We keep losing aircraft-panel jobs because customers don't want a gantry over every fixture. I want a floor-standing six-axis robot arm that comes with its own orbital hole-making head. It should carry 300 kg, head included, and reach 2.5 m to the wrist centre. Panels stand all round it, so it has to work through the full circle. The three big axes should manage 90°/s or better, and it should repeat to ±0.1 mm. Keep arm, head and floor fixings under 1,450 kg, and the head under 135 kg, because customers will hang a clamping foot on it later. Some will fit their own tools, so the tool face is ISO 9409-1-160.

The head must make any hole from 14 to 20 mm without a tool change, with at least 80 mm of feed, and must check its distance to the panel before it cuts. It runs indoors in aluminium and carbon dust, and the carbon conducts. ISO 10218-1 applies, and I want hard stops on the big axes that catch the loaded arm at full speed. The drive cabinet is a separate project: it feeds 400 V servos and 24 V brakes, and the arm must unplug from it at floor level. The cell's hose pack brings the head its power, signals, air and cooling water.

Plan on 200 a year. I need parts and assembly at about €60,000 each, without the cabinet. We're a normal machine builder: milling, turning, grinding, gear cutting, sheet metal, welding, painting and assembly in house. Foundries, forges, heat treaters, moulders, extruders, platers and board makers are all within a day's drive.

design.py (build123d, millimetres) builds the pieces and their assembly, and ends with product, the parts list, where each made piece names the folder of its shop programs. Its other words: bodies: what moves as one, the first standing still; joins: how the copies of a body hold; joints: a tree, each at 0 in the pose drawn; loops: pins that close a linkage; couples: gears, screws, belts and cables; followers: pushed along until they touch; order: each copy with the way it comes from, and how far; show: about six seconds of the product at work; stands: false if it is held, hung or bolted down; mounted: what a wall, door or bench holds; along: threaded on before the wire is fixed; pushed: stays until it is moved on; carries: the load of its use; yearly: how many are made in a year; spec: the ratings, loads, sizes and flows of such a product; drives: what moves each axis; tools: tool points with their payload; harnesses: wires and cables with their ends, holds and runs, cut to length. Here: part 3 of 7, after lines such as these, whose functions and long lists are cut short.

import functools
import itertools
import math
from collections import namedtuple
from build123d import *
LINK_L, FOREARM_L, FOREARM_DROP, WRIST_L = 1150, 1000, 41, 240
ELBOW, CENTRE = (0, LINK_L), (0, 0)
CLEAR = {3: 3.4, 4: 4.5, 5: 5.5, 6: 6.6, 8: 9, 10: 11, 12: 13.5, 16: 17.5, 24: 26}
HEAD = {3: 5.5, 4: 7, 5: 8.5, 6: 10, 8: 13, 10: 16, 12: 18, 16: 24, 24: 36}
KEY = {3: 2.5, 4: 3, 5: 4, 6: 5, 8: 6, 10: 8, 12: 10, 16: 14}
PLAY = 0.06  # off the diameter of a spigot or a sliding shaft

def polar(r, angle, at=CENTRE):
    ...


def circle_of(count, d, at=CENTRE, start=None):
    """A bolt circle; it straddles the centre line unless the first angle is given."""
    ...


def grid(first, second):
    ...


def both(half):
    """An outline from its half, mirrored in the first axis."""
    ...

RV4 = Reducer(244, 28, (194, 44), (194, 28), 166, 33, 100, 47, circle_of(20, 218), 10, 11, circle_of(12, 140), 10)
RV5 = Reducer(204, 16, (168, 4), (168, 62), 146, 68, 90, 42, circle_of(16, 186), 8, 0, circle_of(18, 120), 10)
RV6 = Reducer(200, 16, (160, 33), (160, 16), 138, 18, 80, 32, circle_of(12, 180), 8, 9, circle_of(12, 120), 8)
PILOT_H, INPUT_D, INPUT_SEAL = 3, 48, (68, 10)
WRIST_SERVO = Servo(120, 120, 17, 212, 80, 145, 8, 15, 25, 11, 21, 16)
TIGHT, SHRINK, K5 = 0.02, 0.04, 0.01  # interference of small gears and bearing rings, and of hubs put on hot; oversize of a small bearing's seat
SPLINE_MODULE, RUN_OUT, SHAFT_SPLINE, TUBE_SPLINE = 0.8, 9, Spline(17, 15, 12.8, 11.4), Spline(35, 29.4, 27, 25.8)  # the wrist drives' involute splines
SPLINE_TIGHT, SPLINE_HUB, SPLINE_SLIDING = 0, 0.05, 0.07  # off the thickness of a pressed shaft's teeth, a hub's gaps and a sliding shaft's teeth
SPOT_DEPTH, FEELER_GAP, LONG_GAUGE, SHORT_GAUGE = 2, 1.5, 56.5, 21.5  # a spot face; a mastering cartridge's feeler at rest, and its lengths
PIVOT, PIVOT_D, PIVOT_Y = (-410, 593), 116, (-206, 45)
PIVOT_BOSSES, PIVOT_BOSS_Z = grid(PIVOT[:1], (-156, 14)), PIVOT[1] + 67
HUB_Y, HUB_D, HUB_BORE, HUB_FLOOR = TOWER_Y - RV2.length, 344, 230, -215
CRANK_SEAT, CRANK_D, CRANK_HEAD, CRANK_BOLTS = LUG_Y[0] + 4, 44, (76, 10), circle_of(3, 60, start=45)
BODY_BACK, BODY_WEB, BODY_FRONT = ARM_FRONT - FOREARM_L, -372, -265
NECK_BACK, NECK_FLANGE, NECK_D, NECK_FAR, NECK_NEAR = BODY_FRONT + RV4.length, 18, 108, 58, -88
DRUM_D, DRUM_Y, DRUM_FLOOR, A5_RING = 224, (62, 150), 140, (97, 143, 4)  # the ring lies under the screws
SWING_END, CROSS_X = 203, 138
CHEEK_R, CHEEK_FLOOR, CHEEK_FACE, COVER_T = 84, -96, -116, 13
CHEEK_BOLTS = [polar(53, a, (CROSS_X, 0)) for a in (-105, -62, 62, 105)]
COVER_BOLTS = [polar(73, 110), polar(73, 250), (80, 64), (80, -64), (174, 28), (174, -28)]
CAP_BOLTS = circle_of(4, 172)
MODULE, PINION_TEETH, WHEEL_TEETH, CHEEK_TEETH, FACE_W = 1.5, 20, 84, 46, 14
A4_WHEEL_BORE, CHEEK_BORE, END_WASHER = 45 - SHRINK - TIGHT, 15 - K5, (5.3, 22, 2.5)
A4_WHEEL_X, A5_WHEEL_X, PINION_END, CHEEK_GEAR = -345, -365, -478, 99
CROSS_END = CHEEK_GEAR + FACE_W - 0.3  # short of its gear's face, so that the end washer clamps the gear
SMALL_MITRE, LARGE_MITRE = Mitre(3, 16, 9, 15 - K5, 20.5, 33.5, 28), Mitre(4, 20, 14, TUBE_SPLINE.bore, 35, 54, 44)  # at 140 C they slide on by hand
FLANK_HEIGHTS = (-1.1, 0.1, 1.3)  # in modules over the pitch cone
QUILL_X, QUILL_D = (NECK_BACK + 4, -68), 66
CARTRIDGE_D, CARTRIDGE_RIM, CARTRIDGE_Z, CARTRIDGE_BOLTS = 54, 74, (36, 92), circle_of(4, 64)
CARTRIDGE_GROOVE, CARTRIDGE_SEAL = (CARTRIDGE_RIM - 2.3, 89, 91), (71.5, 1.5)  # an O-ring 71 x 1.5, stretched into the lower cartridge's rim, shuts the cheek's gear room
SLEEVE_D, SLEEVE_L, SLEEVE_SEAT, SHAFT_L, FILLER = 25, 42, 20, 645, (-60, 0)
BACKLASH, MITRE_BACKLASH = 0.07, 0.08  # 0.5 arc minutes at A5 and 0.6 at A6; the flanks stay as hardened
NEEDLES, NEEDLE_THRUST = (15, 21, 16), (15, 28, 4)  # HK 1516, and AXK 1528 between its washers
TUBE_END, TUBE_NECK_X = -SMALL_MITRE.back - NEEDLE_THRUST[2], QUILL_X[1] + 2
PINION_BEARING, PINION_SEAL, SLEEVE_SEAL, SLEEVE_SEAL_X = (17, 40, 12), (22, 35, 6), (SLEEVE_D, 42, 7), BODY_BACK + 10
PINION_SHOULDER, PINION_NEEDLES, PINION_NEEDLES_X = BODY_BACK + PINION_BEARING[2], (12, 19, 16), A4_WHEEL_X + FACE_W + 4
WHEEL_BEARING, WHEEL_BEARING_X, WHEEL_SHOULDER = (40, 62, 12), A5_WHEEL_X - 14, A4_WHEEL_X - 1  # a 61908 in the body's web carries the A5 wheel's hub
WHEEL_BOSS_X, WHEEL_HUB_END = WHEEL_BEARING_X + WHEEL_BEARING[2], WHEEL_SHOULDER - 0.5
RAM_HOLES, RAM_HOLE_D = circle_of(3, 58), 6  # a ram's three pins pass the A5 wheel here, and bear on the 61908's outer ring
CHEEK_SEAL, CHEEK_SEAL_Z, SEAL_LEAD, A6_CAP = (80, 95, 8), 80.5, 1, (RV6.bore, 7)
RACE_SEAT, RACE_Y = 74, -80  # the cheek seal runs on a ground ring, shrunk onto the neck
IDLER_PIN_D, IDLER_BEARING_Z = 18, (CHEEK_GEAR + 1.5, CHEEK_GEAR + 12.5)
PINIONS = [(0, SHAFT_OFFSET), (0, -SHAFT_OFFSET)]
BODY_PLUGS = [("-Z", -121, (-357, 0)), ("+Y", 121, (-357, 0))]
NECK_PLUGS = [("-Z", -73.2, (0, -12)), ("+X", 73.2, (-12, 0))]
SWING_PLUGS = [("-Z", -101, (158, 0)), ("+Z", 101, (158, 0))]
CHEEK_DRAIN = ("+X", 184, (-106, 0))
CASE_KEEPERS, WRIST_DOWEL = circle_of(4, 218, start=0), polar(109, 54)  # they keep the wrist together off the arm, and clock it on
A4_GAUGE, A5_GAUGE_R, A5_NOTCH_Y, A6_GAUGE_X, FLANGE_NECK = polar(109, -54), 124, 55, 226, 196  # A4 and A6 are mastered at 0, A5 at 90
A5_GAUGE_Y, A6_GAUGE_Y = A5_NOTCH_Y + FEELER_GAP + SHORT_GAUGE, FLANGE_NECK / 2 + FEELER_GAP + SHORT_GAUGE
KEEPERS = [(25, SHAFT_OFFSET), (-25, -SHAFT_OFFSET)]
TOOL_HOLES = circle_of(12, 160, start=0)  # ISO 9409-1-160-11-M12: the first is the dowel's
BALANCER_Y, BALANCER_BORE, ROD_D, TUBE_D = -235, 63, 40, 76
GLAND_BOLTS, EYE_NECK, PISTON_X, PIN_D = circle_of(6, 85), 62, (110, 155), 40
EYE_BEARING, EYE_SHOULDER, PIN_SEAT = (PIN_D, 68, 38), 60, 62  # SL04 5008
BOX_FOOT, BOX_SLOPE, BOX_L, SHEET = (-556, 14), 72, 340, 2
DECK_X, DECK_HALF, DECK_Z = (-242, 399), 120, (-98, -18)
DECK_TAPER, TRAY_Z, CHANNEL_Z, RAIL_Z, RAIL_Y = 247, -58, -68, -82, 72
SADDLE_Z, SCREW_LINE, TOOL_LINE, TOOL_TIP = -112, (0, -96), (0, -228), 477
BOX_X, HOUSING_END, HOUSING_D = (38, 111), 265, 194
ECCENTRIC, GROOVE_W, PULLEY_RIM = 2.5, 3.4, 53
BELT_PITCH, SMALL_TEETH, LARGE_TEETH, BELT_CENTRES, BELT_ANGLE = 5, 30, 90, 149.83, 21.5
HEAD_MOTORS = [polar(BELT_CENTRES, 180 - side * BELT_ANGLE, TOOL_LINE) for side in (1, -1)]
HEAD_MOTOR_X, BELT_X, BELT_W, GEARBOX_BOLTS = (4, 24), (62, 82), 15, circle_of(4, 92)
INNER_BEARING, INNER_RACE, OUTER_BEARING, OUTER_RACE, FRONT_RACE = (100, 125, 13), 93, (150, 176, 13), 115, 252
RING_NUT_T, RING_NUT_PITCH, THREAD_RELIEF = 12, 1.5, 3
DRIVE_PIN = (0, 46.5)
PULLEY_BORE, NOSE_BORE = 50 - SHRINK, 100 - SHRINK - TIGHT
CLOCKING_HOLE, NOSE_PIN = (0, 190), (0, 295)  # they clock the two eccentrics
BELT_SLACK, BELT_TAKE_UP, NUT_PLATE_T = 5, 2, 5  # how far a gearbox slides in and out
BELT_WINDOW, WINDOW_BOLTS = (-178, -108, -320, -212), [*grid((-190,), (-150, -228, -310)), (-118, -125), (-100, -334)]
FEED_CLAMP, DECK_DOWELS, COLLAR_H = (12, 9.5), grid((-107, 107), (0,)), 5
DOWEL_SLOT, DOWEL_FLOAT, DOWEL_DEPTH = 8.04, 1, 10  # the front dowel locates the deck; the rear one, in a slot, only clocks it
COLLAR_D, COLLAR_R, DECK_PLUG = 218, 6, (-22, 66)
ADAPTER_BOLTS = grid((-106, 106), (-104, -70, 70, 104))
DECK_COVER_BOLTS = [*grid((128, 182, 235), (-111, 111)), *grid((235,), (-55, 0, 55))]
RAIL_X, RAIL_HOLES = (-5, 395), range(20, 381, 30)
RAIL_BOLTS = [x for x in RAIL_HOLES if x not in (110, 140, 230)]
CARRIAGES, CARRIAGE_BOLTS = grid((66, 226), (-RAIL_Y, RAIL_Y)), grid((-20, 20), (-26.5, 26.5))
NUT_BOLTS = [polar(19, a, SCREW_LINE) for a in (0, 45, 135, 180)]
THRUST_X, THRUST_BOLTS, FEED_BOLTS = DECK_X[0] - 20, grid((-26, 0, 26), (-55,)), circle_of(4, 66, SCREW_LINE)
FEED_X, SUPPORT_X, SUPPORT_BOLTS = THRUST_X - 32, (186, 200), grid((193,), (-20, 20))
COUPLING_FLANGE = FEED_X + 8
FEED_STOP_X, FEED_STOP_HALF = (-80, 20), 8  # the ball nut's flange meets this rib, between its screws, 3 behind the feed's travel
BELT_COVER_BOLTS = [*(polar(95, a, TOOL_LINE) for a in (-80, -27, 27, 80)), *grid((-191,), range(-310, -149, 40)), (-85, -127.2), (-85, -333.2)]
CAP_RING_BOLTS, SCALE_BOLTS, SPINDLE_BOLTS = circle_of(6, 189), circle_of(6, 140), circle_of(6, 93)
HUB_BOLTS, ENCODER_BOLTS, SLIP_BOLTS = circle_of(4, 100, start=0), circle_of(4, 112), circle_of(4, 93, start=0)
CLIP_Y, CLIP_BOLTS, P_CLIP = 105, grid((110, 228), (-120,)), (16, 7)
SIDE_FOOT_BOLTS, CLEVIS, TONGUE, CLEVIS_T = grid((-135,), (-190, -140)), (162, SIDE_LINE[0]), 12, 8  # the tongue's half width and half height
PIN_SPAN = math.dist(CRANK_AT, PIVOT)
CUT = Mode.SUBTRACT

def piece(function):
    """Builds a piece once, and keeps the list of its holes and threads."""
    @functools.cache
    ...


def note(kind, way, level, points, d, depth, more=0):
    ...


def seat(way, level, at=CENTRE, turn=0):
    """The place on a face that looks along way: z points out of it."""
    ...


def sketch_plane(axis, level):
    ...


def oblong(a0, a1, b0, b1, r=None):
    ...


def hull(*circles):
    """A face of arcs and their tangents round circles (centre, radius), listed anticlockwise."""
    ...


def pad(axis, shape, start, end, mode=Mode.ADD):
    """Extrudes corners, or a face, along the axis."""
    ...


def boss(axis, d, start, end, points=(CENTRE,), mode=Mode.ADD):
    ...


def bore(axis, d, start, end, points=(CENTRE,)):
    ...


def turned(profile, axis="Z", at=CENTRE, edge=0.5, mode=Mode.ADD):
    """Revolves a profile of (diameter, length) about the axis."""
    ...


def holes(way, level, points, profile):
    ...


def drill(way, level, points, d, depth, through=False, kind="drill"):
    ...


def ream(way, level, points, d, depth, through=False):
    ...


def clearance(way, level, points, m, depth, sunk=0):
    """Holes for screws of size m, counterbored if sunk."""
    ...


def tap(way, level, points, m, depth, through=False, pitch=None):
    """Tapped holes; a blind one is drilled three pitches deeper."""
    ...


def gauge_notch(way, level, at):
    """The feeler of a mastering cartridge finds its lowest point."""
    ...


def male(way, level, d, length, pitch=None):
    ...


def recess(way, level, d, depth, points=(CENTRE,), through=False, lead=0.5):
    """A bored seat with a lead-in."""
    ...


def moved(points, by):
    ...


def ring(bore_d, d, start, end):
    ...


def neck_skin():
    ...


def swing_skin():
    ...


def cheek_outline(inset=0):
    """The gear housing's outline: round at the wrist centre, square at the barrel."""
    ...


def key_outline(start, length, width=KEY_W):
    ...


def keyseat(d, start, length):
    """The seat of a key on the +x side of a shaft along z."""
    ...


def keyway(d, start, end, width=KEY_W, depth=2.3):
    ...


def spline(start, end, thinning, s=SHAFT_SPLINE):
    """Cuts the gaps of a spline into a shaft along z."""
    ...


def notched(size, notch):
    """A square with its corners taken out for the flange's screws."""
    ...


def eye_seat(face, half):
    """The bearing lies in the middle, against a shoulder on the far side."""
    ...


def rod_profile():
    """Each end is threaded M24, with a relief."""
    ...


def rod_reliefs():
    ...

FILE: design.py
@piece
def make_piston_rod():
    with BuildPart() as rod:
        turned(rod_profile(), edge=1)
        for d, start, end in rod_reliefs():
            turned(ring(d, 25, start, end), edge=0, mode=CUT)
        male("-Z", PISTON_X[1] - 26, 24, 22, 1.5)
        male("+Z", PIN_SPAN - EYE_NECK + 26, 24, 22, 1.5)
    return rod.part


PISTON_GROOVE = (53, PISTON_X[0] + 14, PISTON_X[0] + 22)


def piston_profile():
    return ring(0, BALANCER_BORE - 0.1, *PISTON_X)


@piece
def make_piston():
    with BuildPart() as piston:
        turned(piston_profile(), edge=1)
        turned(ring(PISTON_GROOVE[0], 70, *PISTON_GROOVE[1:]), edge=0, mode=CUT)
        tap("+Z", PISTON_X[1], [CENTRE], 24, 29, pitch=1.5)  # blind, so that no oil passes the seal along the thread
    return piston.part


@piece
def make_rod_eye():
    with BuildPart() as eye:
        pad("Y", hull((CENTRE, 48), ((-EYE_NECK + 4, 20), 4), ((-EYE_NECK + 4, -20), 4)), -25, 25)
        eye_seat(-25, 25)
        tap("-X", -EYE_NECK, [CENTRE], 24, 27, pitch=1.5)
    return eye.part


PIN_GROOVE = (PIN_D - 8, *[BALANCER_Y - PIVOT_BOSSES[0][1] + side for side in (-4.5, 4.5)])  # for the lock screw's tip


def pivot_pin_profile():
    """From the middle of the eye; its head holds the bearing's inner ring against the spacer."""
    end, head = BALANCER_Y - PIVOT_Y[0] - PIN_SEAT + 1, EYE_BEARING[2] / 2
    return [(0, end), (PIN_D + TIGHT, end), (PIN_D + TIGHT, head), (PIN_D + 9, head), (PIN_D + 9, head + 5), (0, head + 5)]


@piece
def make_pivot_pin():
    with BuildPart() as pin:
        turned(pivot_pin_profile(), edge=1)
        turned(ring(PIN_GROOVE[0], PIN_D + 2, *PIN_GROOVE[1:]), edge=0, mode=CUT)
        tap("+Z", pivot_pin_profile()[-1][1], [CENTRE], 16, 20)  # for a puller
    return pin.part


def lock_screw_profile():
    tip = PIVOT[1] + PIN_GROOVE[0] / 2 + 1 - PIVOT_BOSS_Z
    return [(0, tip), (8, tip), (8, -14), (10, -14), (10, 0), (HEAD[10], 0), (HEAD[10], 6), (0, 6)]


@piece
def make_lock_screw():
    with BuildPart() as screw:
        turned(lock_screw_profile())
        pad("Z", list(circle_of(6, KEY[8] / 0.866)), 2, 6, CUT)
        male("-Z", -14, 10, 14)
    return screw.part


def crank_pin_profile():
    """From under its flange; the step sets the bearing's inner ring."""
    step, end = CRANK_SEAT - BALANCER_Y + EYE_BEARING[2] / 2, CRANK_SEAT - HUB_Y + 1
    return [(0, end), (PIN_D + TIGHT, end), (PIN_D + TIGHT, step), (CRANK_D + TIGHT, step), (CRANK_D + TIGHT, 0), (CRANK_HEAD[0], 0), CRANK_HEAD, (0, CRANK_HEAD[1])]


@piece
def make_crank_pin():
    with BuildPart() as pin:
        turned(crank_pin_profile(), edge=0.8)
        tap("+Z", CRANK_HEAD[1], [CENTRE], 16, 20)  # for a puller
        clearance("+Z", CRANK_HEAD[1], CRANK_BOLTS, 6, CRANK_HEAD[1], 6)
    return pin.part


@piece
def make_accumulator():
    with BuildPart() as vessel:
        turned([(6, -13), (18, -13), (18, 0), (34, 0), (34, 24), (70, 36), (100, 54), (108, 70), (108, 100), (110, 102), (110, 108), (108, 110), (106, 136), (88, 158), (76, 164), (46, 168), (46, 180), (26, 180), (26, 194), (0, 194),
                (0, 160), (80, 152), (98, 132), (98, 70), (64, 42), (6, 30)], edge=1)
        male("-Z", -13, 18, 13, 1.5)
    return vessel.part


@piece
def make_pressure_gauge():
    with BuildPart() as gauge:
        turned([(0, -9), (10, -9), (10, 0), (16, 0), (16, 8), (40, 8), (40, 28), (36, 28), (36, 26), (0, 26)])
        male("-Z", -9, 10, 9, 1)
    return gauge.part


# Wrist

@functools.cache
def wrist_body_casting():
    seat_end = BODY_FRONT - RV4.back[1]
    with BuildPart() as body:
        turned([(0, BODY_BACK), (RV4.d + 2, BODY_BACK), (RV4.d + 2, -342), (RV4.d - 2, -340), (RV4.d - 2, BODY_FRONT), (RV4.back[0] - 6, BODY_FRONT), (RV4.back[0] - 6, seat_end + 5), (197, seat_end - 1),
                (197, BODY_WEB), (84, BODY_WEB), (78, WHEEL_BOSS_X), (0, WHEEL_BOSS_X)], "X", edge=0)
        for y, z in PINIONS:  # ears for the pinions' outer bearings
            pad("X", hull(((y, z), 17), ((y, 1.2 * z), 24)), PINION_NEEDLES_X, PINION_NEEDLES_X + PINION_NEEDLES[2])
        turned(ring(194, 200 - 2 * PLAY, BODY_BACK - 4, BODY_BACK), "X", edge=0)
        bore("X", 36, BODY_BACK, WHEEL_BOSS_X)
        for way, level, at in BODY_PLUGS:
            with Locations(seat(way, level, at)):
                Box(22, 60, 5, align=(Align.CENTER, Align.CENTER, Align.MIN), mode=CUT)
    return body.part

@piece
def make_wrist_body():
    with BuildPart() as body:
        add(wrist_body_casting())
        recess("+X", BODY_FRONT, RV4.back[0], RV4.back[1], through=True)
        clearance("+X", BODY_FRONT, RV4.case_bolts, RV4.case_m, 75)
        clearance("-X", BODY_BACK, RV4.case_bolts, RV4.case_m, 75)
        recess("-X", BODY_BACK, WRIST_SERVO.pilot, PILOT_H + 1)
        tap("-X", BODY_BACK, circle_of(4, WRIST_SERVO.pcd), 8, 16)
        recess("-X", BODY_BACK + PILOT_H + 1, SLEEVE_SEAL[1], SLEEVE_SEAL_X + SLEEVE_SEAL[2] - BODY_BACK - PILOT_H - 1)
        recess("-X", BODY_BACK - 4, PINION_BEARING[1], PINION_SHOULDER - BODY_BACK + 4, PINIONS, lead=0)
        recess("-X", PINION_SHOULDER, PINION_SEAL[1], BODY_WEB - PINION_SHOULDER, PINIONS, True)
        ream("-X", PINION_NEEDLES_X, PINIONS, PINION_NEEDLES[1] - TIGHT - K5, PINION_NEEDLES[2], True)
        recess("+X", PINION_NEEDLES_X + PINION_NEEDLES[2], MODULE * (WHEEL_TEETH + 2) + 2, PINION_NEEDLES[2], through=True, lead=0)  # the wheels pass between the ears
        recess("+X", WHEEL_BOSS_X, *WHEEL_BEARING[1:])
        recess("+X", WHEEL_BEARING_X, WHEEL_BEARING[1] - 6, 2, lead=0)
        tap("-X", BODY_BACK, KEEPERS, 5, 12)
        tap("+X", BODY_FRONT, CASE_KEEPERS, 6, 12)
        ream("-X", BODY_BACK, [WRIST_DOWEL], 8, 10)
        for way, level, at in BODY_PLUGS:
            tap(way, level, [at], 10, 23, True, 1)
    return body.part


@functools.cache
def neck_room():
    with BuildPart() as room:
        turned([(0, -38), (84, -38), (122, -26), (124, 34), (132, 46), (132, 100), (0, 100)], "Y", edge=0)
        turned([(0, NECK_BACK - 40), (QUILL_D - 6, NECK_BACK - 40), (QUILL_D - 6, -176), (74, -169), (74, -72), (92, -58), (92, 0), (0, 0)], "X", edge=0)
    return room.part


@functools.cache
def neck_casting():
    with BuildPart() as neck:
        add(neck_skin())
        add(neck_room(), mode=CUT)
    return neck.part


@piece
def make_wrist_neck():
    with BuildPart() as neck:
        add(neck_casting())
        recess("-X", NECK_BACK, RV4.pilot, PILOT_H + 1)
        recess("-X", QUILL_X[0], 80, 6, lead=0)
        recess("-X", QUILL_X[0] + 6, QUILL_D, 50, through=True)
        clearance("-X", NECK_BACK, RV4.out_bolts, RV4.out_m, NECK_FLANGE)
        recess("+Y", NECK_FAR, RV5.back[0], RV5.back[1] + 1)
        tap("+Y", NECK_FAR, RV5.case_bolts, RV5.case_m, 16)
        recess("-Y", NECK_NEAR, CARTRIDGE_D, 54, through=True)
        tap("-Y", NECK_NEAR, CARTRIDGE_BOLTS, 4, 10)
        tap("-X", NECK_BACK, [A4_GAUGE], 8, NECK_FLANGE, True)
        gauge_notch("+Y", A5_NOTCH_Y, (-A5_GAUGE_R, 0))
        for way, level, at in NECK_PLUGS:
            tap(way, level, [at], 10, 13, True, 1)
    return neck.part


@functools.cache
def swing_casting():
    with BuildPart() as swing:
        add(swing_skin())
        floor = NECK_FAR + RV5.length
        turned([(0, 30), (RV5.d + 6, 30), (RV5.d + 6, 86), (180, 92), (178, floor), (RV5.pilot - 8, floor), (RV5.pilot - 8, DRUM_FLOOR + SPOT_DEPTH), (146, DRUM_FLOOR + SPOT_DEPTH), (148, 160), (0, 160)], "Y", edge=0, mode=CUT)
        turned([(0, 111), (56, 111), (70, 120), (76, 166), (RV6.back[0] - 8, 172), (RV6.back[0] - 8, 210), (0, 210)], "X", edge=0, mode=CUT)
    return swing.part


@piece
def make_swing_housing():
    with BuildPart() as swing:
        add(swing_casting())
        web = DRUM_FLOOR - NECK_FAR - RV5.length
        recess("+Y", DRUM_FLOOR + SPOT_DEPTH, A5_RING[1] + 1, SPOT_DEPTH, lead=0)
        recess("+Y", DRUM_FLOOR, RV5.pilot, web, through=True)
        clearance("+Y", DRUM_FLOOR, RV5.out_bolts, RV5.out_m, web)
        tap("+Y", DRUM_Y[1], CAP_BOLTS, 5, 10)
        recess("+X", SWING_END, RV6.back[0], RV6.back[1] + 0.5)
        tap("+X", SWING_END, RV6.case_bolts, RV6.case_m, 15)
        recess("-Y", NECK_NEAR, CARTRIDGE_D, 68, [(CROSS_X, 0)], True)
        tap("-Y", NECK_NEAR, moved(CARTRIDGE_BOLTS, (CROSS_X, 0)), 4, 10)
        tap("-Y", NECK_NEAR, CHEEK_BOLTS, 8, 15)
        tap("+Y", A5_GAUGE_Y, [(0, -A5_GAUGE_R)], 8, A5_GAUGE_Y - DRUM_Y[0], True)
        tap("+Y", A6_GAUGE_Y, [(A6_GAUGE_X, 0)], 8, 12, True)
        for way, level, at in SWING_PLUGS:
            tap(way, level, [at], 10, 10, pitch=1)
            drill(way, level, [at], 9, 65, True)
    return swing.part


@functools.cache
def gear_room():
    with BuildPart() as room:
        pad("Y", cheek_outline(7), CHEEK_FACE - 10, CHEEK_FLOOR)
        bore("Y", 16, CHEEK_FACE - 10, CHEEK_FLOOR, COVER_BOLTS)
    return room.part


@functools.cache
def gear_housing_casting():
    with BuildPart() as housing:
        pad("Y", cheek_outline(), CHEEK_FACE, NECK_NEAR)
        pad("Y", hull((CENTRE, 60), ((CROSS_X / 2, 0), 16)), NECK_NEAR, -66)
        add(gear_room(), mode=CUT)
        bore("Y", 92, CHEEK_FLOOR, -60)
    return housing.part


@piece
def make_gear_housing():
    with BuildPart() as housing:
        add(gear_housing_casting())
        recess("+Y", -66, 100 - SHRINK - TIGHT, 14)  # this seat and the idler pin's stay tight to 80 C
        recess("+Y", RACE_Y, CHEEK_SEAL[1], RACE_Y - CHEEK_FLOOR, through=True)  # the press's sleeve, and then the seal, go in from the gear room
        holes("-Y", CHEEK_FLOOR, [CENTRE], [(0, 0), (CHEEK_SEAL[1] + 2 * SEAL_LEAD, 0), (CHEEK_SEAL[1], -SEAL_LEAD), (0, -SEAL_LEAD)])
        recess("+Y", NECK_NEAR, CARTRIDGE_RIM, 8, [(CROSS_X, 0)], True)
        ream("+Y", -66, [(CROSS_X / 2, 0)], IDLER_PIN_D, 30, True)
        clearance("+Y", NECK_NEAR, CHEEK_BOLTS, 8, 8)
        tap("-Y", CHEEK_FACE, COVER_BOLTS, 5, 12)
        tap(*CHEEK_DRAIN[:2], CHEEK_DRAIN[2:], 10, 7, True, 1)
    return housing.part


@functools.cache
def gear_cover_casting():
    with BuildPart() as cover:
        for inset, y in ((0, CHEEK_FACE), (0.2, CHEEK_FACE - 7), (4, CHEEK_FACE - COVER_T)):
            with BuildSketch(sketch_plane("Y", y)):
                add(cheek_outline(inset))
        loft(ruled=True)
        pad("Z", [(-42, CHEEK_FACE - COVER_T), (-90, CHEEK_FACE - 5), (-90, CHEEK_FACE - COVER_T)], -100, 100, CUT)
        pad("Z", [(112, CHEEK_FACE - COVER_T), (190, CHEEK_FACE - 8), (190, CHEEK_FACE - COVER_T)], -100, 100, CUT)
    return cover.part


@piece
def make_gear_cover():
    with BuildPart() as cover:
        add(gear_cover_casting())
        clearance("-Y", CHEEK_FACE - COVER_T, COVER_BOLTS, 5, COVER_T, 7)
        recess("-Y", CHEEK_FACE - COVER_T, 26, 6, [FILLER], lead=0)
        tap("-Y", CHEEK_FACE - 7, [FILLER], 14, 7, True, 1.5)
        recess("+Y", CHEEK_FACE, END_WASHER[1] + 4, 6, [CENTRE, (CROSS_X, 0)], lead=0)  # room for the cheek gears' screws
    return cover.part


def drum_cap_profile():
    return [(150, 0), (196, 0), (196, 6), (186, 13), (0, 13), (0, 6), (150, 6)]


@piece
def make_drum_cap():
    with BuildPart() as cap:
        turned(drum_cap_profile())
        clearance("+Z", 13, CAP_BOLTS, 5, 13, 5)
    return cap.part


def tool_flange_profile():
    back = SWING_END + RV6.length - WRIST_L
    return [(RV6.pilot, back), (FLANGE_NECK, back), (FLANGE_NECK, -9), (200 - PLAY, -7), (200 - PLAY, 0), (100, 0), (100, -8), (RV6.pilot, -8)]  # ISO 9409-1: 200 h8 and 100 H8


@piece
def make_tool_flange():
    t = WRIST_L - SWING_END - RV6.length
    with BuildPart() as flange:
        turned(tool_flange_profile())
        clearance("+Z", 0, RV6.out_bolts, RV6.out_m, t, 9)
        tap("+Z", 0, TOOL_HOLES[1:], 12, t, True)
        ream("+Z", 0, TOOL_HOLES[:1], 12, t, True)
        gauge_notch("-Y", -FLANGE_NECK / 2, (0, A6_GAUGE_X - WRIST_L))
    return flange.part


def flank_angle(radius, pitch_r, teeth, backlash):
    """Half the angle that a tooth of 20 degrees covers at that radius."""
    involute = lambda r: math.tan(a := math.acos(min(pitch_r * math.cos(math.radians(20)) / r, 1))) - a
    return math.degrees(math.pi / (2 * teeth) - backlash / (2 * pitch_r) + involute(pitch_r) - involute(radius))


def spur_outline(teeth, module=MODULE, backlash=BACKLASH):
    pitch_r = module * teeth / 2
    root, tip = pitch_r - 1.25 * module, pitch_r + module
    low = max(root, pitch_r * math.cos(math.radians(20)))
    with BuildSketch() as wheel:
        with BuildLine():
            for k in range(teeth):
                at = lambda r, side, n=k: polar(r, 360 * n / teeth + side * flank_angle(r, pitch_r, teeth, backlash))
                for side in (-1, 1):
                    ThreePointArc(at(low, side), at((low + tip) / 2, side), at(tip, side))
                    if low > root:
                        Line(at(root, side), at(low, side))
                Line(at(tip, -1), at(tip, 1))
                Line(at(root, 1), at(root, -1, k + 1))
        make_face()
    return wheel.sketch


@piece
def make_spur_gear(teeth, bore_d, keyed):
    with BuildPart() as gear:
        pad("Z", spur_outline(teeth), 0, FACE_W)
        turned([(0, 0), (bore_d + 1, 0), (bore_d, 0.5), (bore_d, FACE_W - 0.5), (bore_d + 1, FACE_W), (0, FACE_W)], edge=0, mode=CUT)
        if keyed:
            keyway(bore_d, 0, FACE_W)
    return gear.part


def seal_race_profile():
    return ring(RACE_SEAT - 2 * SHRINK, CHEEK_SEAL[0], -RACE_Y, -NECK_NEAR)


@piece
def make_seal_race():
    with BuildPart() as race:
        turned(seal_race_profile(), edge=1)
    return race.part


def a5_wheel_profile(rim):
    """The 61908 on its rear hub locates it; its front hub stays clear of the drive tube's shoulder."""
    hub, front, clear = WHEEL_BEARING[0], A5_WHEEL_X + FACE_W, TUBE_SPLINE.bore + 4
    return [(clear, WHEEL_BEARING_X), (hub + K5, WHEEL_BEARING_X), (hub + K5, WHEEL_BOSS_X), (hub + 6, WHEEL_BOSS_X), (hub + 6, A5_WHEEL_X), (rim, A5_WHEEL_X), (rim, front),
            (hub, front), (hub, WHEEL_HUB_END), (TUBE_SPLINE.bore, WHEEL_HUB_END), (TUBE_SPLINE.bore, A5_WHEEL_X), (clear, A5_WHEEL_X)]


@piece
def make_a5_wheel():
    with BuildPart() as wheel:
        turned(a5_wheel_profile(MODULE * (WHEEL_TEETH - 4)))
        pad("Z", spur_outline(WHEEL_TEETH), A5_WHEEL_X, A5_WHEEL_X + FACE_W)
        bore("Z", TUBE_SPLINE.bore, A5_WHEEL_X, WHEEL_HUB_END)
        pad("Z", hub_outline(TUBE_SPLINE), A5_WHEEL_X, WHEEL_HUB_END, CUT)
        drill("+Z", A5_WHEEL_X + FACE_W, RAM_HOLES, RAM_HOLE_D, FACE_W, True)
    return wheel.part


def pinion_profile():
    seat_d, track, (journal, _, length) = PINION_BEARING[0] + K5, PINION_SEAL[0], PINION_NEEDLES
    return [(0, PINION_END), (SHAFT_SPLINE.d, PINION_END), (SHAFT_SPLINE.d, BODY_BACK - 2), (seat_d, BODY_BACK - 2), (seat_d, PINION_SHOULDER), (track, PINION_SHOULDER),
            (track, PINION_NEEDLES_X - 2), (journal, PINION_NEEDLES_X - 2), (journal, PINION_NEEDLES_X + length), (0, PINION_NEEDLES_X + length)]


def run_out(start, s=SHAFT_SPLINE):
    """The groove into which a spline's hob runs out."""
    turned(ring(s.neck, s.d + 0.5, start, start + RUN_OUT), edge=0, mode=CUT)
    note("key neck", "+Z", start + RUN_OUT, [CENTRE], s.neck, RUN_OUT)


@piece
def make_pinion_shaft(wheel_x):
    with BuildPart() as shaft:
        turned(pinion_profile())
        pad("Z", spur_outline(PINION_TEETH), wheel_x - 1, wheel_x + FACE_W + 1)
        run_out(PINION_END + SLEEVE_SEAT)
        spline(PINION_END, PINION_END + SLEEVE_SEAT, SPLINE_SLIDING)
    return shaft.part


def mitre_profile(g):
    r, toe = g.module * g.teeth / 2, 1 - g.face / (g.module * g.teeth / math.sqrt(2))
    rise, rim = g.module / math.sqrt(2), r + 1.5 * g.module
    mouth = [(g.bore, -TUBE_END), (g.bore + 4, -TUBE_END), (g.bore + 4, g.front)] if g is LARGE_MITRE else [(g.bore, g.front)]  # room for the needle thrust bearing
    return [*mouth, (2 * (2 * r * toe - g.front), g.front), (2 * toe * (r + rise), toe * (r - rise)), (2 * (r + rise), r - rise), (2 * (2 * r - rim), rim), (g.hub, rim), (g.hub, g.back), (g.bore, g.back)]


def mitre_flank(g, height):
    """A point on the flank of the gap that lies on +x, at the heel, so many modules over the pitch cone."""
    r = g.module * g.teeth / 2
    back_r, back_teeth = r * math.sqrt(2), g.teeth * math.sqrt(2)
    radius = back_r + height * g.module
    along, across = polar(radius, 180 / back_teeth - flank_angle(radius, back_r, back_teeth, MITRE_BACKLASH))
    return Vector(r + (along - back_r) / math.sqrt(2), across, r - (along - back_r) / math.sqrt(2))


def mitre_root(g):
    r, drop = g.module * g.teeth / 2, 1.3 * g.module / math.sqrt(2)
    return Vector(r - drop, 0, r + drop)


@piece
def make_mitre_gear(g):
    flank = [mitre_flank(g, height) for height in FLANK_HEIGHTS]
    other = [Vector(p.X, -p.Y, p.Z) for p in flank]
    with BuildPart() as gap:
        ends = []
        for share in (0.6, 1.15):
            with BuildLine(mode=Mode.PRIVATE) as section:
                for side in (flank, other, [flank[0], mitre_root(g), other[0]]):
                    ThreePointArc(*[p * share for p in side])
                Line(flank[2] * share, other[2] * share)
            ends.append(Face(section.wire()))
        loft(ends, ruled=True)
    with BuildPart() as gear:
        turned(mitre_profile(g), edge=0)
        with PolarLocations(0, g.teeth):
            add(gap.part, mode=CUT)
        if g is LARGE_MITRE:
            pad("Z", hub_outline(TUBE_SPLINE), g.front, g.back, CUT)
        else:
            keyway(g.bore, g.front, g.back)
    return gear.part


def sleeve_profile():
    """A cone leads the sliding shaft in; the far end is pressed on with sealant."""
    return [(SHAFT_SPLINE.bore, 3), (SHAFT_SPLINE.d + 4, 0), (SLEEVE_D - 2, 0), (SLEEVE_D, 2), (SLEEVE_D, SLEEVE_L), (SHAFT_SPLINE.bore, SLEEVE_L)]


def hub_outline(s):
    return spur_outline(s.teeth, SPLINE_MODULE, SPLINE_HUB)


@piece
def make_coupling_sleeve():
    with BuildPart() as sleeve:
        turned(sleeve_profile())
        pad("Z", hub_outline(SHAFT_SPLINE), 0, SLEEVE_L, CUT)
    return sleeve.part


def connecting_shaft_profile():
    near = [(0, 0), (SHAFT_SPLINE.d, 0), (SHAFT_SPLINE.d, SLEEVE_SEAT), (16, SLEEVE_SEAT), (20, SLEEVE_SEAT + 5)]
    return [*near, *[(d, SHAFT_L - z) for d, z in reversed(near)]]


def sleeve_seat():
    run_out(SLEEVE_SEAT - RUN_OUT)
    spline(0, SLEEVE_SEAT - RUN_OUT, SPLINE_TIGHT)


@piece
def make_connecting_shaft():
    with BuildPart() as shaft:
        turned(connecting_shaft_profile())
        sleeve_seat()
        run_out(SHAFT_L - SLEEVE_SEAT)
        spline(SHAFT_L - SLEEVE_SEAT + RUN_OUT, SHAFT_L, SPLINE_TIGHT)
    return shaft.part


def inner_shaft_profile():
    """The needles run on its hardened front end."""
    journal, end = TUBE_END - NEEDLES[2] - 2 - A6_START, -SMALL_MITRE.front - A6_START
    return [(0, 0), (SHAFT_SPLINE.d, 0), (SHAFT_SPLINE.d, SLEEVE_SEAT), (16, SLEEVE_SEAT), (16, journal), (NEEDLES[0], journal), (NEEDLES[0], end), (0, end)]


@piece
def make_inner_shaft():
    with BuildPart() as shaft:
        turned(inner_shaft_profile())
        sleeve_seat()
        keyseat(NEEDLES[0], 1.5 - SMALL_MITRE.back - A6_START, 10)
    return shaft.part


def drive_tube_profile():
    floor, tips = TUBE_END - NEEDLES[2] - 0.5, TUBE_SPLINE.d
    return [(20, A5_WHEEL_X), (tips, A5_WHEEL_X), (tips, WHEEL_SHOULDER), (30 + K5, WHEEL_SHOULDER), (30 + K5, QUILL_X[0] + 13), (35, QUILL_X[0] + 13), (35, QUILL_X[1] - 13), (30 + K5, QUILL_X[1] - 13),
            (30 + K5, TUBE_NECK_X), (tips, TUBE_NECK_X), (tips, TUBE_END), (NEEDLES[1] - TIGHT, TUBE_END), (NEEDLES[1] - TIGHT, floor), (20, floor)]


@piece
def make_drive_tube():
    with BuildPart() as tube:
        turned(drive_tube_profile())
        run_out(WHEEL_SHOULDER - RUN_OUT, TUBE_SPLINE)
        spline(A5_WHEEL_X, WHEEL_SHOULDER - RUN_OUT, SPLINE_SLIDING, TUBE_SPLINE)
        run_out(TUBE_NECK_X, TUBE_SPLINE)
        spline(TUBE_NECK_X + RUN_OUT, TUBE_END, SPLINE_SLIDING, TUBE_SPLINE)
    return tube.part


def quill_profile():
    (rear, front), race, fit = QUILL_X, 55, QUILL_D + SHRINK
    return [(race, rear), (78, rear), (78, rear + 6), (fit, rear + 6), (fit, rear + 52), (QUILL_D - 1, rear + 55), (QUILL_D - 1, front), (race, front), (race, front - 13), (48, front - 13), (48, rear + 13), (race, rear + 13)]


@piece
def make_quill():
    with BuildPart() as quill:
        turned(quill_profile())
    return quill.part


def cartridge_profile():
    (inner, outer), race = CARTRIDGE_Z, 32
    return [(race, inner), (CARTRIDGE_D - PLAY, inner), (CARTRIDGE_D - PLAY, -NECK_NEAR), (CARTRIDGE_RIM - PLAY, -NECK_NEAR), (CARTRIDGE_RIM - PLAY, outer),
            (race, outer), (race, outer - 9), (27, outer - 9), (27, inner + 9), (race, inner + 9)]


@piece
def make_cartridge():
    with BuildPart() as cartridge:
        turned(cartridge_profile())
        turned(ring(CARTRIDGE_GROOVE[0], CARTRIDGE_RIM, *CARTRIDGE_GROOVE[1:]), edge=0, mode=CUT)
        clearance("+Z", CARTRIDGE_Z[1], CARTRIDGE_BOLTS, 4, 4)
    return cartridge.part


def cross_shaft_profile():
    d, (inner, outer) = 15 + K5, CARTRIDGE_Z
    return [(0, SMALL_MITRE.front), (d, SMALL_MITRE.front), (d, inner + 9), (19, inner + 9), (19, outer - 9), (d, outer - 9), (d, CROSS_END), (0, CROSS_END)]


@piece
def make_cross_shaft():
    with BuildPart() as shaft:
        turned(cross_shaft_profile())
        keyseat(15, SMALL_MITRE.front + 1.5, 10)
        keyseat(15, CHEEK_GEAR + 2, 10)
        tap("+Z", CROSS_END, [CENTRE], 5, 15)  # a stud and nut draw the cheek gear on, with no force through the bearings
    return shaft.part


def idler_pin_profile():
    """The gear cover keeps it in, through the spacer and the bearing's inner ring."""
    d, shoulder, end = IDLER_PIN_D + SHRINK, IDLER_BEARING_Z[0], -CHEEK_FACE - 0.5
    return [(0, 68), (d, 68), (d, -CHEEK_FLOOR), (22, -CHEEK_FLOOR), (22, shoulder), (15, shoulder), (15, end), (0, end)]


@piece
def make_idler_pin():
    with BuildPart() as pin:
        turned(idler_pin_profile())
    return pin.part


# Head: frame and feed

@piece
def make_adapter():
    with BuildPart() as adapter:
        pad("Z", oblong(-DECK_HALF, DECK_HALF, -DECK_HALF, DECK_HALF, 16), DECK_Z[1], -5)
        boss("Z", COLLAR_D, -5, COLLAR_H)
        fillet(adapter.edges().group_by(Axis.Z)[-1], COLLAR_R)
        recess("+Z", COLLAR_H, 200.04, COLLAR_H)  # 200 H8, on the rim of the ISO 9409-1 flange
        recess("+Z", 0, 125, -DECK_Z[1], through=True)
        clearance("-Z", DECK_Z[1], TOOL_HOLES[1:], 12, -DECK_Z[1], 12)
        ream("+Z", 0, TOOL_HOLES[:1], 12, -DECK_Z[1], True)
        clearance("+Z", -5, ADAPTER_BOLTS, 8, 13, 8)
        ream("-Z", DECK_Z[1], DECK_DOWELS[1:], 8, DOWEL_DEPTH)
        pad("Z", hull(*[(polar(DOWEL_FLOAT, way, DECK_DOWELS[0]), DOWEL_SLOT / 2) for way in (0, 180)]), DECK_Z[1], DECK_Z[1] + DOWEL_DEPTH, CUT)
    return adapter.part


DECK_SIDE_HOLES = [*grid((-189, -129, -70, -10, 50), (-30, -90)), *grid((-150, 330), (-90,))]
DECK_FLOOR_HOLES = [*grid((-175, -145), (-RAIL_Y, RAIL_Y)), *grid((364, 383), (-40, 40))]
WIPER_BOLTS, HANGER_BOLTS = grid((-90, 0, 90), (-70,)), grid((-218,), (48, 84))


@piece
def make_deck():
    (rear, front), (bottom, top) = DECK_X, DECK_Z
    with BuildPart() as deck:
        pad("Y", [(rear, bottom), (front, bottom), (front, TRAY_Z + 3), (DECK_TAPER, top), (rear, top)], -DECK_HALF, DECK_HALF)
        pad("Z", oblong(-222, -122, -102, 102, 8), -42, top, CUT)
        for side in (1, -1):
            pad("Z", oblong(-222, -122, side * 44, side * 102, 8), TRAY_Z, top, CUT)
        for start, end in ((-92, 92), (134, 226), (244, front + 20)):
            pad("Z", oblong(start, end, -102, 102, 8), TRAY_Z, top, CUT)
        pad("Z", [(243, -42), (290, -42, 8), (290, 42, 8), (243, 42)], TRAY_Z, TRAY_Z + 6)
        fillet(deck.edges().filter_by(Axis.Z).filter_by(lambda e: abs(e.center().X - 244) < 0.1 and abs(abs(e.center().Y) - 42) < 0.1), 8)
        pad("Z", hull(((-10, 92), 6), ((42, 92), 6)), TRAY_Z - 4, TRAY_Z, CUT)
        pad("X", oblong(-106, 106, bottom, RAIL_Z), rear, front, CUT)
        pad("Z", oblong(rear - 20, 215, -34, 34, 10), RAIL_Z, CHANNEL_Z, CUT)  # the ball screw's channel
        pad("Z", oblong(*FEED_STOP_X, -FEED_STOP_HALF, FEED_STOP_HALF), RAIL_Z, CHANNEL_Z)
        pad("Z", oblong(-30, 70, -34, 34, 10), CHANNEL_Z, TRAY_Z, CUT)  # the nut is greased through this slot
        clearance("+Z", TRAY_Z, grid(RAIL_BOLTS, (-RAIL_Y, RAIL_Y)), 5, TRAY_Z - RAIL_Z, 7)
        tap("+Z", top, ADAPTER_BOLTS, 8, 18)
        tap("+Z", top, DECK_COVER_BOLTS, 4, 9)
        tap("-X", rear, THRUST_BOLTS, 6, 14)
        tap("+X", front, WIPER_BOLTS, 4, 9)
        clearance("+Z", TRAY_Z, SUPPORT_BOLTS, 5, TRAY_Z - CHANNEL_Z)
        tap("-Z", RAIL_Z, HANGER_BOLTS, 6, 14)
        tap("-Y", -DECK_HALF, DECK_SIDE_HOLES, 5, 8)
        tap("+Y", DECK_HALF, DECK_SIDE_HOLES[:1], 5, 18, True)
        tap("+Z", TRAY_Z, DECK_FLOOR_HOLES, 6, 12)
        tap("+Z", TRAY_Z, [DECK_PLUG], 10, TRAY_Z - RAIL_Z, True, 1)
        ream("+Z", top, DECK_DOWELS, 8, 13)
    return deck.part


@piece
def make_deck_cover():
    with BuildPart() as cover:
        pad("Z", oblong(122, 242, -117, 117, 2), 0, 3)
        bore("Z", CLEAR[4], 0, 3, DECK_COVER_BOLTS)
    return cover.part


@piece
def make_end_strip():
    """It closes the rails' ends, and stops the carriages."""
    with BuildPart() as strip:
        pad("Z", oblong(-DECK_HALF, DECK_HALF, DECK_Z[0], TRAY_Z + 2, 2), 0, 3)
        bore("Z", CLEAR[4], 0, 3, WIPER_BOLTS)
    return strip.part


@piece
def make_thrust_plate():
    with BuildPart() as plate:
        pad("X", oblong(-38, 38, -128, -44, 4), THRUST_X, DECK_X[0])
        recess("-X", THRUST_X, 28 - K5, 16, [SCREW_LINE])
        drill("-X", THRUST_X + 16, [SCREW_LINE], 23, 4, True)
        clearance("-X", THRUST_X, THRUST_BOLTS, 6, 20, 7)
        clearance("+X", DECK_X[0], FEED_BOLTS, 5, 20, 6)
    return plate.part


@piece
def make_coupling_housing():
    with BuildPart() as housing:
        pad("X", oblong(-30, 30, SCREW_LINE[1] - 30, SCREW_LINE[1] + 30, 4), FEED_X, THRUST_X)
        for y, z in moved(grid((-33, 33), (-33, 33)), SCREW_LINE):
            pad("X", oblong(y - 15, y + 15, z - 15, z + 15, 6), COUPLING_FLANGE, THRUST_X, CUT)
        recess("-X", FEED_X, 40, 22, [SCREW_LINE])
        drill("-X", FEED_X + 22, [SCREW_LINE], 24, 10, True)
        clearance("-X", FEED_X, FEED_BOLTS, 5, COUPLING_FLANGE - FEED_X)
        tap("-Z", SCREW_LINE[1] - 30, moved([FEED_CLAMP], (FEED_X, 0)), 10, 17, True, 1)  # the key's way to the hub's clamp screw
    return housing.part


@piece
def make_screw_support():
    with BuildPart() as block:
        pad("X", [(-27, CHANNEL_Z), (-27, -113, 3), (27, -113, 3), (27, CHANNEL_Z)], *SUPPORT_X)
        recess("-X", SUPPORT_X[0], 26 - TIGHT, 14, [SCREW_LINE], True)
        tap("+Z", CHANNEL_Z, SUPPORT_BOLTS, 5, 12)
    return block.part


@piece
def make_ball_screw():
    with BuildPart() as screw:
        turned([(0, FEED_X + 4), (10, FEED_X + 4), (10, THRUST_X - 9), (12, THRUST_X - 9), (12, THRUST_X + 16), (16, THRUST_X + 16), (16, SUPPORT_X[0] + 2), (10, SUPPORT_X[0] + 2), (10, SUPPORT_X[1] - 2), (0, SUPPORT_X[1] - 2)], edge=0.3)
        male("-Z", THRUST_X - 9, 12, 9, 1)
        male("-Z", THRUST_X + 16, 16, SUPPORT_X[0] - THRUST_X - 14, 5)
    return screw.part


@piece
def make_ball_nut():
    with BuildPart() as nut:
        turned([(0, -10), (48, -10), (48, 0), (28 - PLAY, 0), (28 - PLAY, 40), (0, 40)])
        pad("Z", oblong(-30, 30, -20, 20), -10, 40, Mode.INTERSECT)
        tap("+Z", 40, [CENTRE], 16, 50, True, 5)
        clearance("+Z", 0, [polar(19, a) for a in (0, 45, 135, 180, 225, 315)], 5, 10)
    return nut.part


@piece
def make_nut(m, flats, height, pitch=None):
    with BuildPart() as nut:
        pad("Z", list(circle_of(6, flats / 0.866)), 0, height)
        turned([(0, 0), (flats - 0.4, 0), (flats + 4, 2), (flats + 4, height), (0, height)], edge=0, mode=Mode.INTERSECT)
        tap("+Z", height, [CENTRE], m, height, True, pitch)
    return nut.part


def rail_section(play=0):
    return [(y, z) for z, y in both([(RAIL_Z, 10 + play), (RAIL_Z - 6 - play, 10 + play), (RAIL_Z - 9 - play, 7.3 + play), (RAIL_Z - 12 + play, 10 + play), (RAIL_Z - 17.5 - play, 10 + play)])]


@piece
def make_rail():
    with BuildPart() as rail:
        pad("X", rail_section(), *RAIL_X)
        tap("+Z", RAIL_Z, grid(RAIL_HOLES, (0,)), 5, 10)
    return rail.part


@piece
def make_carriage():
    with BuildPart() as carriage:
        pad("Z", oblong(-38.5, 38.5, -21, 21), SADDLE_Z + 1, RAIL_Z - 4.6)
        pad("Z", oblong(-26, 26, -31.5, 31.5), SADDLE_Z, SADDLE_Z + 10)
        pad("X", rail_section(0.02), -40, 40, CUT)
        clearance("+Z", SADDLE_Z + 10, CARRIAGE_BOLTS, 5, 10)
    return carriage.part


@piece
def make_angle_gearbox():
    """Its output looks along +x, its motor lies toward -y."""
    with BuildPart() as gearbox:
        pad("Z", [(0, -30), (0, 30), (-36, 30), (-62, 4), (-62, -30)], -30, 30)
        chamfer(gearbox.edges().filter_by(Plane.XY), 2)
        boss("X", 40 - PLAY, 0, 2)
        bore("X", 24 + PLAY, -20, 2)
        bore("X", 30, -20, -10)
        tap("+X", 0, circle_of(4, 66), 5, 12)
    return gearbox.part


@piece
def make_angle_output():
    with BuildPart() as hub:
        turned([(0, -19.95), (29, -19.95), (29, -10.05), (24, -10.05), (24, 5), (32, 5), (32, 20), (10, 20), (10, 4), (0, 4)], "X")
        pad("X", oblong(0, 17, -0.75, 0.75), 5, 20, CUT)
        clearance("-Z", -16, [FEED_CLAMP], 4, 15.25, 10)
        tap("-Z", 0.75, [FEED_CLAMP], 4, 14, True)
    return hub.part


@piece
def make_motor_adapter(size, length):
    with BuildPart() as adapter:
        pad("Z", both([(size / 2, size / 2 - 9), (size / 2 - 9, size / 2), (9 - size / 2, size / 2), (-size / 2, size / 2 - 9)]), 8, length)
        boss("Z", size - 4, 0, 8)
        bore("X", 9, -size / 2, 3 - size / 2, [(0, length / 2 + 3)])  # the clamp screw's plug
    return adapter.part


@piece
def make_small_servo(size, length):
    with BuildPart() as motor:
        pad("Z", oblong(-size / 2, size / 2, -size / 2, size / 2, 6), 0, 9)
        pad("Z", notched(size, 12), 9, length)
        chamfer(motor.edges().group_by(Axis.Z)[-1], 1)
        boss("Z", 8, 9, 14, grid((6 - size / 2, size / 2 - 6), (6 - size / 2, size / 2 - 6)))
        pad("X", oblong(-12, 12, length - 44, length - 16, 3), size / 2 - 1, size / 2 + 8)  # socket for power and encoder
    return motor.part


# Head: orbital unit

def box_outline(inset=0):
    return hull((TOOL_LINE, 101 - inset), ((-165, -147), 32 - inset), ((-165, -313), 32 - inset), ((-135, -313), 32 - inset))


@functools.cache
def head_housing_casting():
    with BuildPart() as housing:
        pad("X", box_outline(), *BOX_X)
        for side in (1, -1):  # the saddle and its webs
            pad("X", [(side * y, z) for y, z in ((36, SADDLE_Z), (CLIP_Y, SADDLE_Z), (CLIP_Y, -128), (76, -134), (70, -180), (30, -140))], BOX_X[0], 256)
            pad("Y", oblong(162, 238, -190, -140, 6), side * 60, side * 80, CUT)
        turned([(0, BOX_X[1]), (HOUSING_D, BOX_X[1]), (HOUSING_D, 240), (202, 246), (202, HOUSING_END), (0, HOUSING_END)], "X", TOOL_LINE, 0)
        pad("X", oblong(-28, 28, -135, -74, 6), BOX_X[0], BOX_X[0] + 36)
        pad("X", box_outline(12), BOX_X[0], BOX_X[1] - 9, CUT)
        pad("X", oblong(*BELT_WINDOW, 16), BOX_X[1] - 9, BOX_X[1], CUT)  # the orbit belt is led onto its pulley here, and both are tried for tension
        bore("X", 168, BOX_X[1] - 10, HOUSING_END, [TOOL_LINE])
    return housing.part

@piece
def make_head_housing():
    with BuildPart() as housing:
        add(head_housing_casting())
        recess("-X", BOX_X[1] - 9, OUTER_BEARING[1] - TIGHT, OUTER_RACE + OUTER_BEARING[2] - BOX_X[1] + 9, [TOOL_LINE])
        recess("+X", HOUSING_END, OUTER_BEARING[1] - TIGHT, OUTER_BEARING[2], [TOOL_LINE])
        recess("-X", BOX_X[0], 28, 36, [SCREW_LINE], True)
        tap("-X", BOX_X[0], NUT_BOLTS + BELT_COVER_BOLTS, 5, 12)
        tap("+X", HOUSING_END, moved(CAP_RING_BOLTS, TOOL_LINE), 5, 10)
        tap("+Y", CLIP_Y, CLIP_BOLTS, 5, 10)
        tap("+X", BOX_X[1], SIDE_FOOT_BOLTS, 6, 9, True)
        tap("+X", BOX_X[1], WINDOW_BOLTS, 4, 9)
        tap("+Z", SADDLE_Z, [at for carriage in CARRIAGES for at in moved(CARRIAGE_BOLTS, carriage)], 5, 11.5)
    return housing.part


@piece
def make_window_cover():
    with BuildPart() as cover:
        pad("Z", box_outline(1), 0, SHEET)
        pad("Z", [(-CLIP_Y - 2, -100), (-CLIP_Y - 2, -140, 4), (-84, -146, 4), (-84, -360), (110, -360), (110, -100)], 0, SHEET, CUT)
        bore("Z", HOUSING_D + 4, 0, SHEET, [TOOL_LINE])
        bore("Z", CLEAR[4], 0, SHEET, WINDOW_BOLTS)
        bore("Z", CLEAR[6], 0, SHEET, SIDE_FOOT_BOLTS)
    return cover.part


def tension_slot(at, width):
    return hull(*[((at[0] + shift, at[1]), width / 2) for shift in (-BELT_TAKE_UP, BELT_SLACK)])


@piece
def make_belt_cover():
    face = HEAD_MOTOR_X[1]
    with BuildPart() as cover:
        pad("X", box_outline(), face, BOX_X[0])
        recess("-X", face, 80, BOX_X[0] - face, [TOOL_LINE], True)
        for motor in HEAD_MOTORS:  # each gearbox slides in to take its belt, and out to tension it
            for at, width in ((motor, 60.2), *grid(moved(GEARBOX_BOLTS, motor), [CLEAR[6]])):
                pad("X", tension_slot(at, width), face, BOX_X[0], CUT)
        clearance("-X", face, BELT_COVER_BOLTS, 5, BOX_X[0] - face)
        tap("-X", face, moved(HUB_BOLTS, TOOL_LINE), 6, BOX_X[0] - face, True)
    return cover.part


@piece
def make_nut_plate():
    with BuildPart() as plate:
        pad("Z", oblong(-39, 39, -39, 39, 6), 0, NUT_PLATE_T)
        bore("Z", 62, 0, NUT_PLATE_T)
        tap("+Z", NUT_PLATE_T, GEARBOX_BOLTS, 6, NUT_PLATE_T, True)
    return plate.part


@piece
def make_motor_spacer():
    t = HEAD_MOTOR_X[1] - HEAD_MOTOR_X[0]
    with BuildPart() as spacer:
        pad("Z", oblong(-41, 41, -41, 41, 6), -t, 0)
        recess("+Z", 0, 60, t, through=True)
        clearance("+Z", 0, GEARBOX_BOLTS, 6, t)
    return spacer.part


@piece
def make_planetary_gearbox():
    with BuildPart() as gearbox:
        pad("Z", oblong(-40, 40, -40, 40, 5), 0, 10)
        turned([(0, -3), (60 - PLAY, -3), (60 - PLAY, 10), (64, 10), (64, 20), (76, 24), (76, 54), (78, 55), (78, 74), (80, 75), (80, 94), (0, 94)])
        bore("Z", 15 + PLAY, -3, 20)
        bore("Z", 40, 12, 24)
        clearance("+Z", 10, GEARBOX_BOLTS, 6, 10)
    return gearbox.part


@piece
def make_planetary_output():
    with BuildPart() as shaft:
        turned([(0, -50), (15, -50), (15, 12.05), (38, 12.05), (38, 23.95), (0, 23.95)])
        pad("X", key_outline(-48, 26), 4, 9.5)
    return shaft.part


def pulley_d(teeth):
    """Over the tips of an HTD 5M pulley."""
    return round(teeth * BELT_PITCH / math.pi - 1.14, 2)


def pulley_grooves(teeth, start, end):
    r = pulley_d(teeth) / 2
    with BuildSketch() as grooves:
        with PolarLocations(r + 0.5, teeth):
            SlotCenterToCenter(2, GROOVE_W)
    pad("Z", grooves.sketch, start, end, CUT)


def small_pulley_profile():
    d = pulley_d(SMALL_TEETH)
    return [(15 - SHRINK, -74), (d, -74), (d, -57), (PULLEY_RIM, -57), (PULLEY_RIM, -55), (32, -55), (32, -20), (15 - SHRINK, -20)]


def pulley_cap_profile():
    """The offset belt's second flange; the orbit belt's is on the outer sleeve."""
    return [(0, -76), (PULLEY_RIM, -76), (PULLEY_RIM, -74), (15, -74), (15, -56), (0, -56)]


@piece
def make_pulley_cap():
    with BuildPart() as cap:
        turned(pulley_cap_profile())
    return cap.part


@piece
def make_small_pulley():
    with BuildPart() as pulley:
        turned(small_pulley_profile())
        pulley_grooves(SMALL_TEETH, -74, -57)
        keyway(15, -74, -20)
    return pulley.part


def offset_pulley_profile():
    d = pulley_d(LARGE_TEETH)
    return [(PULLEY_BORE, 44), (124, 44), (124, 61), (d, 61), (d, 78), (112, 78), (112, 64), (PULLEY_BORE, 64)]


@piece
def make_offset_pulley():
    with BuildPart() as pulley:
        turned(offset_pulley_profile())
        pulley_grooves(LARGE_TEETH, 61, 78)
        keyway(50, 44, 64)
        ream("+Z", 64, [DRIVE_PIN], 8, 16.6)
    return pulley.part


@piece
def make_belt():
    """Round the large pulley at the origin and the small one on +x."""
    band = lambda t: hull((CENTRE, pulley_d(LARGE_TEETH) / 2 + t), ((BELT_CENTRES, 0), pulley_d(SMALL_TEETH) / 2 + t))
    with BuildPart() as belt:
        pad("Z", band(1.74), 0, BELT_W)
        pad("Z", band(0), 0, BELT_W, CUT)
    return belt.part


def sleeve_seats(bearing, race):
    """Diameter, start and end of each. The rear ring stands 1 out of its seat behind and 1 clear of the shoulder in front, so that the nut alone sets it."""
    return (bearing[0] + K5, race + 1, race + bearing[2] + 1), (bearing[0] + TIGHT, FRONT_RACE, HOUSING_END if bearing is OUTER_BEARING else 303)


def sleeve_outside(bearing, race, start, barrel):
    (rear, a, b), (front, c, end) = sleeve_seats(bearing, race)
    return [(bearing[0], start), (bearing[0], race), (rear, a), (rear, b), (barrel, b), (barrel, c), (front, c), (front, end)]


def thread_relief(bearing, race):
    return bearing[0] - 1.6 * RING_NUT_PITCH, race - THREAD_RELIEF, race + 1


def nut_thread(bearing, race, start):
    root, *ends = thread_relief(bearing, race)
    turned(ring(root, bearing[0] + 1, *ends), edge=0, mode=CUT)
    male("-Z", start, bearing[0], ends[0] - start, RING_NUT_PITCH)


def ring_nut_profile(m):
    core = m - RING_NUT_PITCH
    return [(core, -RING_NUT_T), (m + 18, -RING_NUT_T), (m + 18, -2), (m + 8, -2), (m + 8, 0), (core, 0)]


@piece
def make_ring_nut(m):
    with BuildPart() as nut:
        turned(ring_nut_profile(m))
        tap("+Z", 0, [CENTRE], m, RING_NUT_T, True, RING_NUT_PITCH)
        drill("-Z", -RING_NUT_T, circle_of(4, m + 9), 4, 5)  # for a pin socket
    return nut.part


def outer_sleeve_profile():
    d = pulley_d(LARGE_TEETH)
    return [(112, 81), (d, 81), (d, 98), *sleeve_outside(OUTER_BEARING, OUTER_RACE, 98, 156), (112, HOUSING_END)]


@piece
def make_outer_sleeve():
    with BuildPart() as sleeve:
        turned(outer_sleeve_profile(), edge=0.3)
        pulley_grooves(LARGE_TEETH, 81, 98)
        nut_thread(OUTER_BEARING, OUTER_RACE, 98)
        recess("-Z", 81, INNER_BEARING[1] - TIGHT, INNER_RACE + INNER_BEARING[2] - 81, [(0, ECCENTRIC)])
        recess("+Z", HOUSING_END, INNER_BEARING[1] - TIGHT, INNER_BEARING[2], [(0, ECCENTRIC)])
        tap("+Z", HOUSING_END, SCALE_BOLTS, 4, 10)
        ream("-Y", -78, [CLOCKING_HOLE], 6, 8)
    return sleeve.part


def inner_sleeve_profile():
    return [(86, 66), *sleeve_outside(INNER_BEARING, INNER_RACE, 66, 105), (86, 303)]
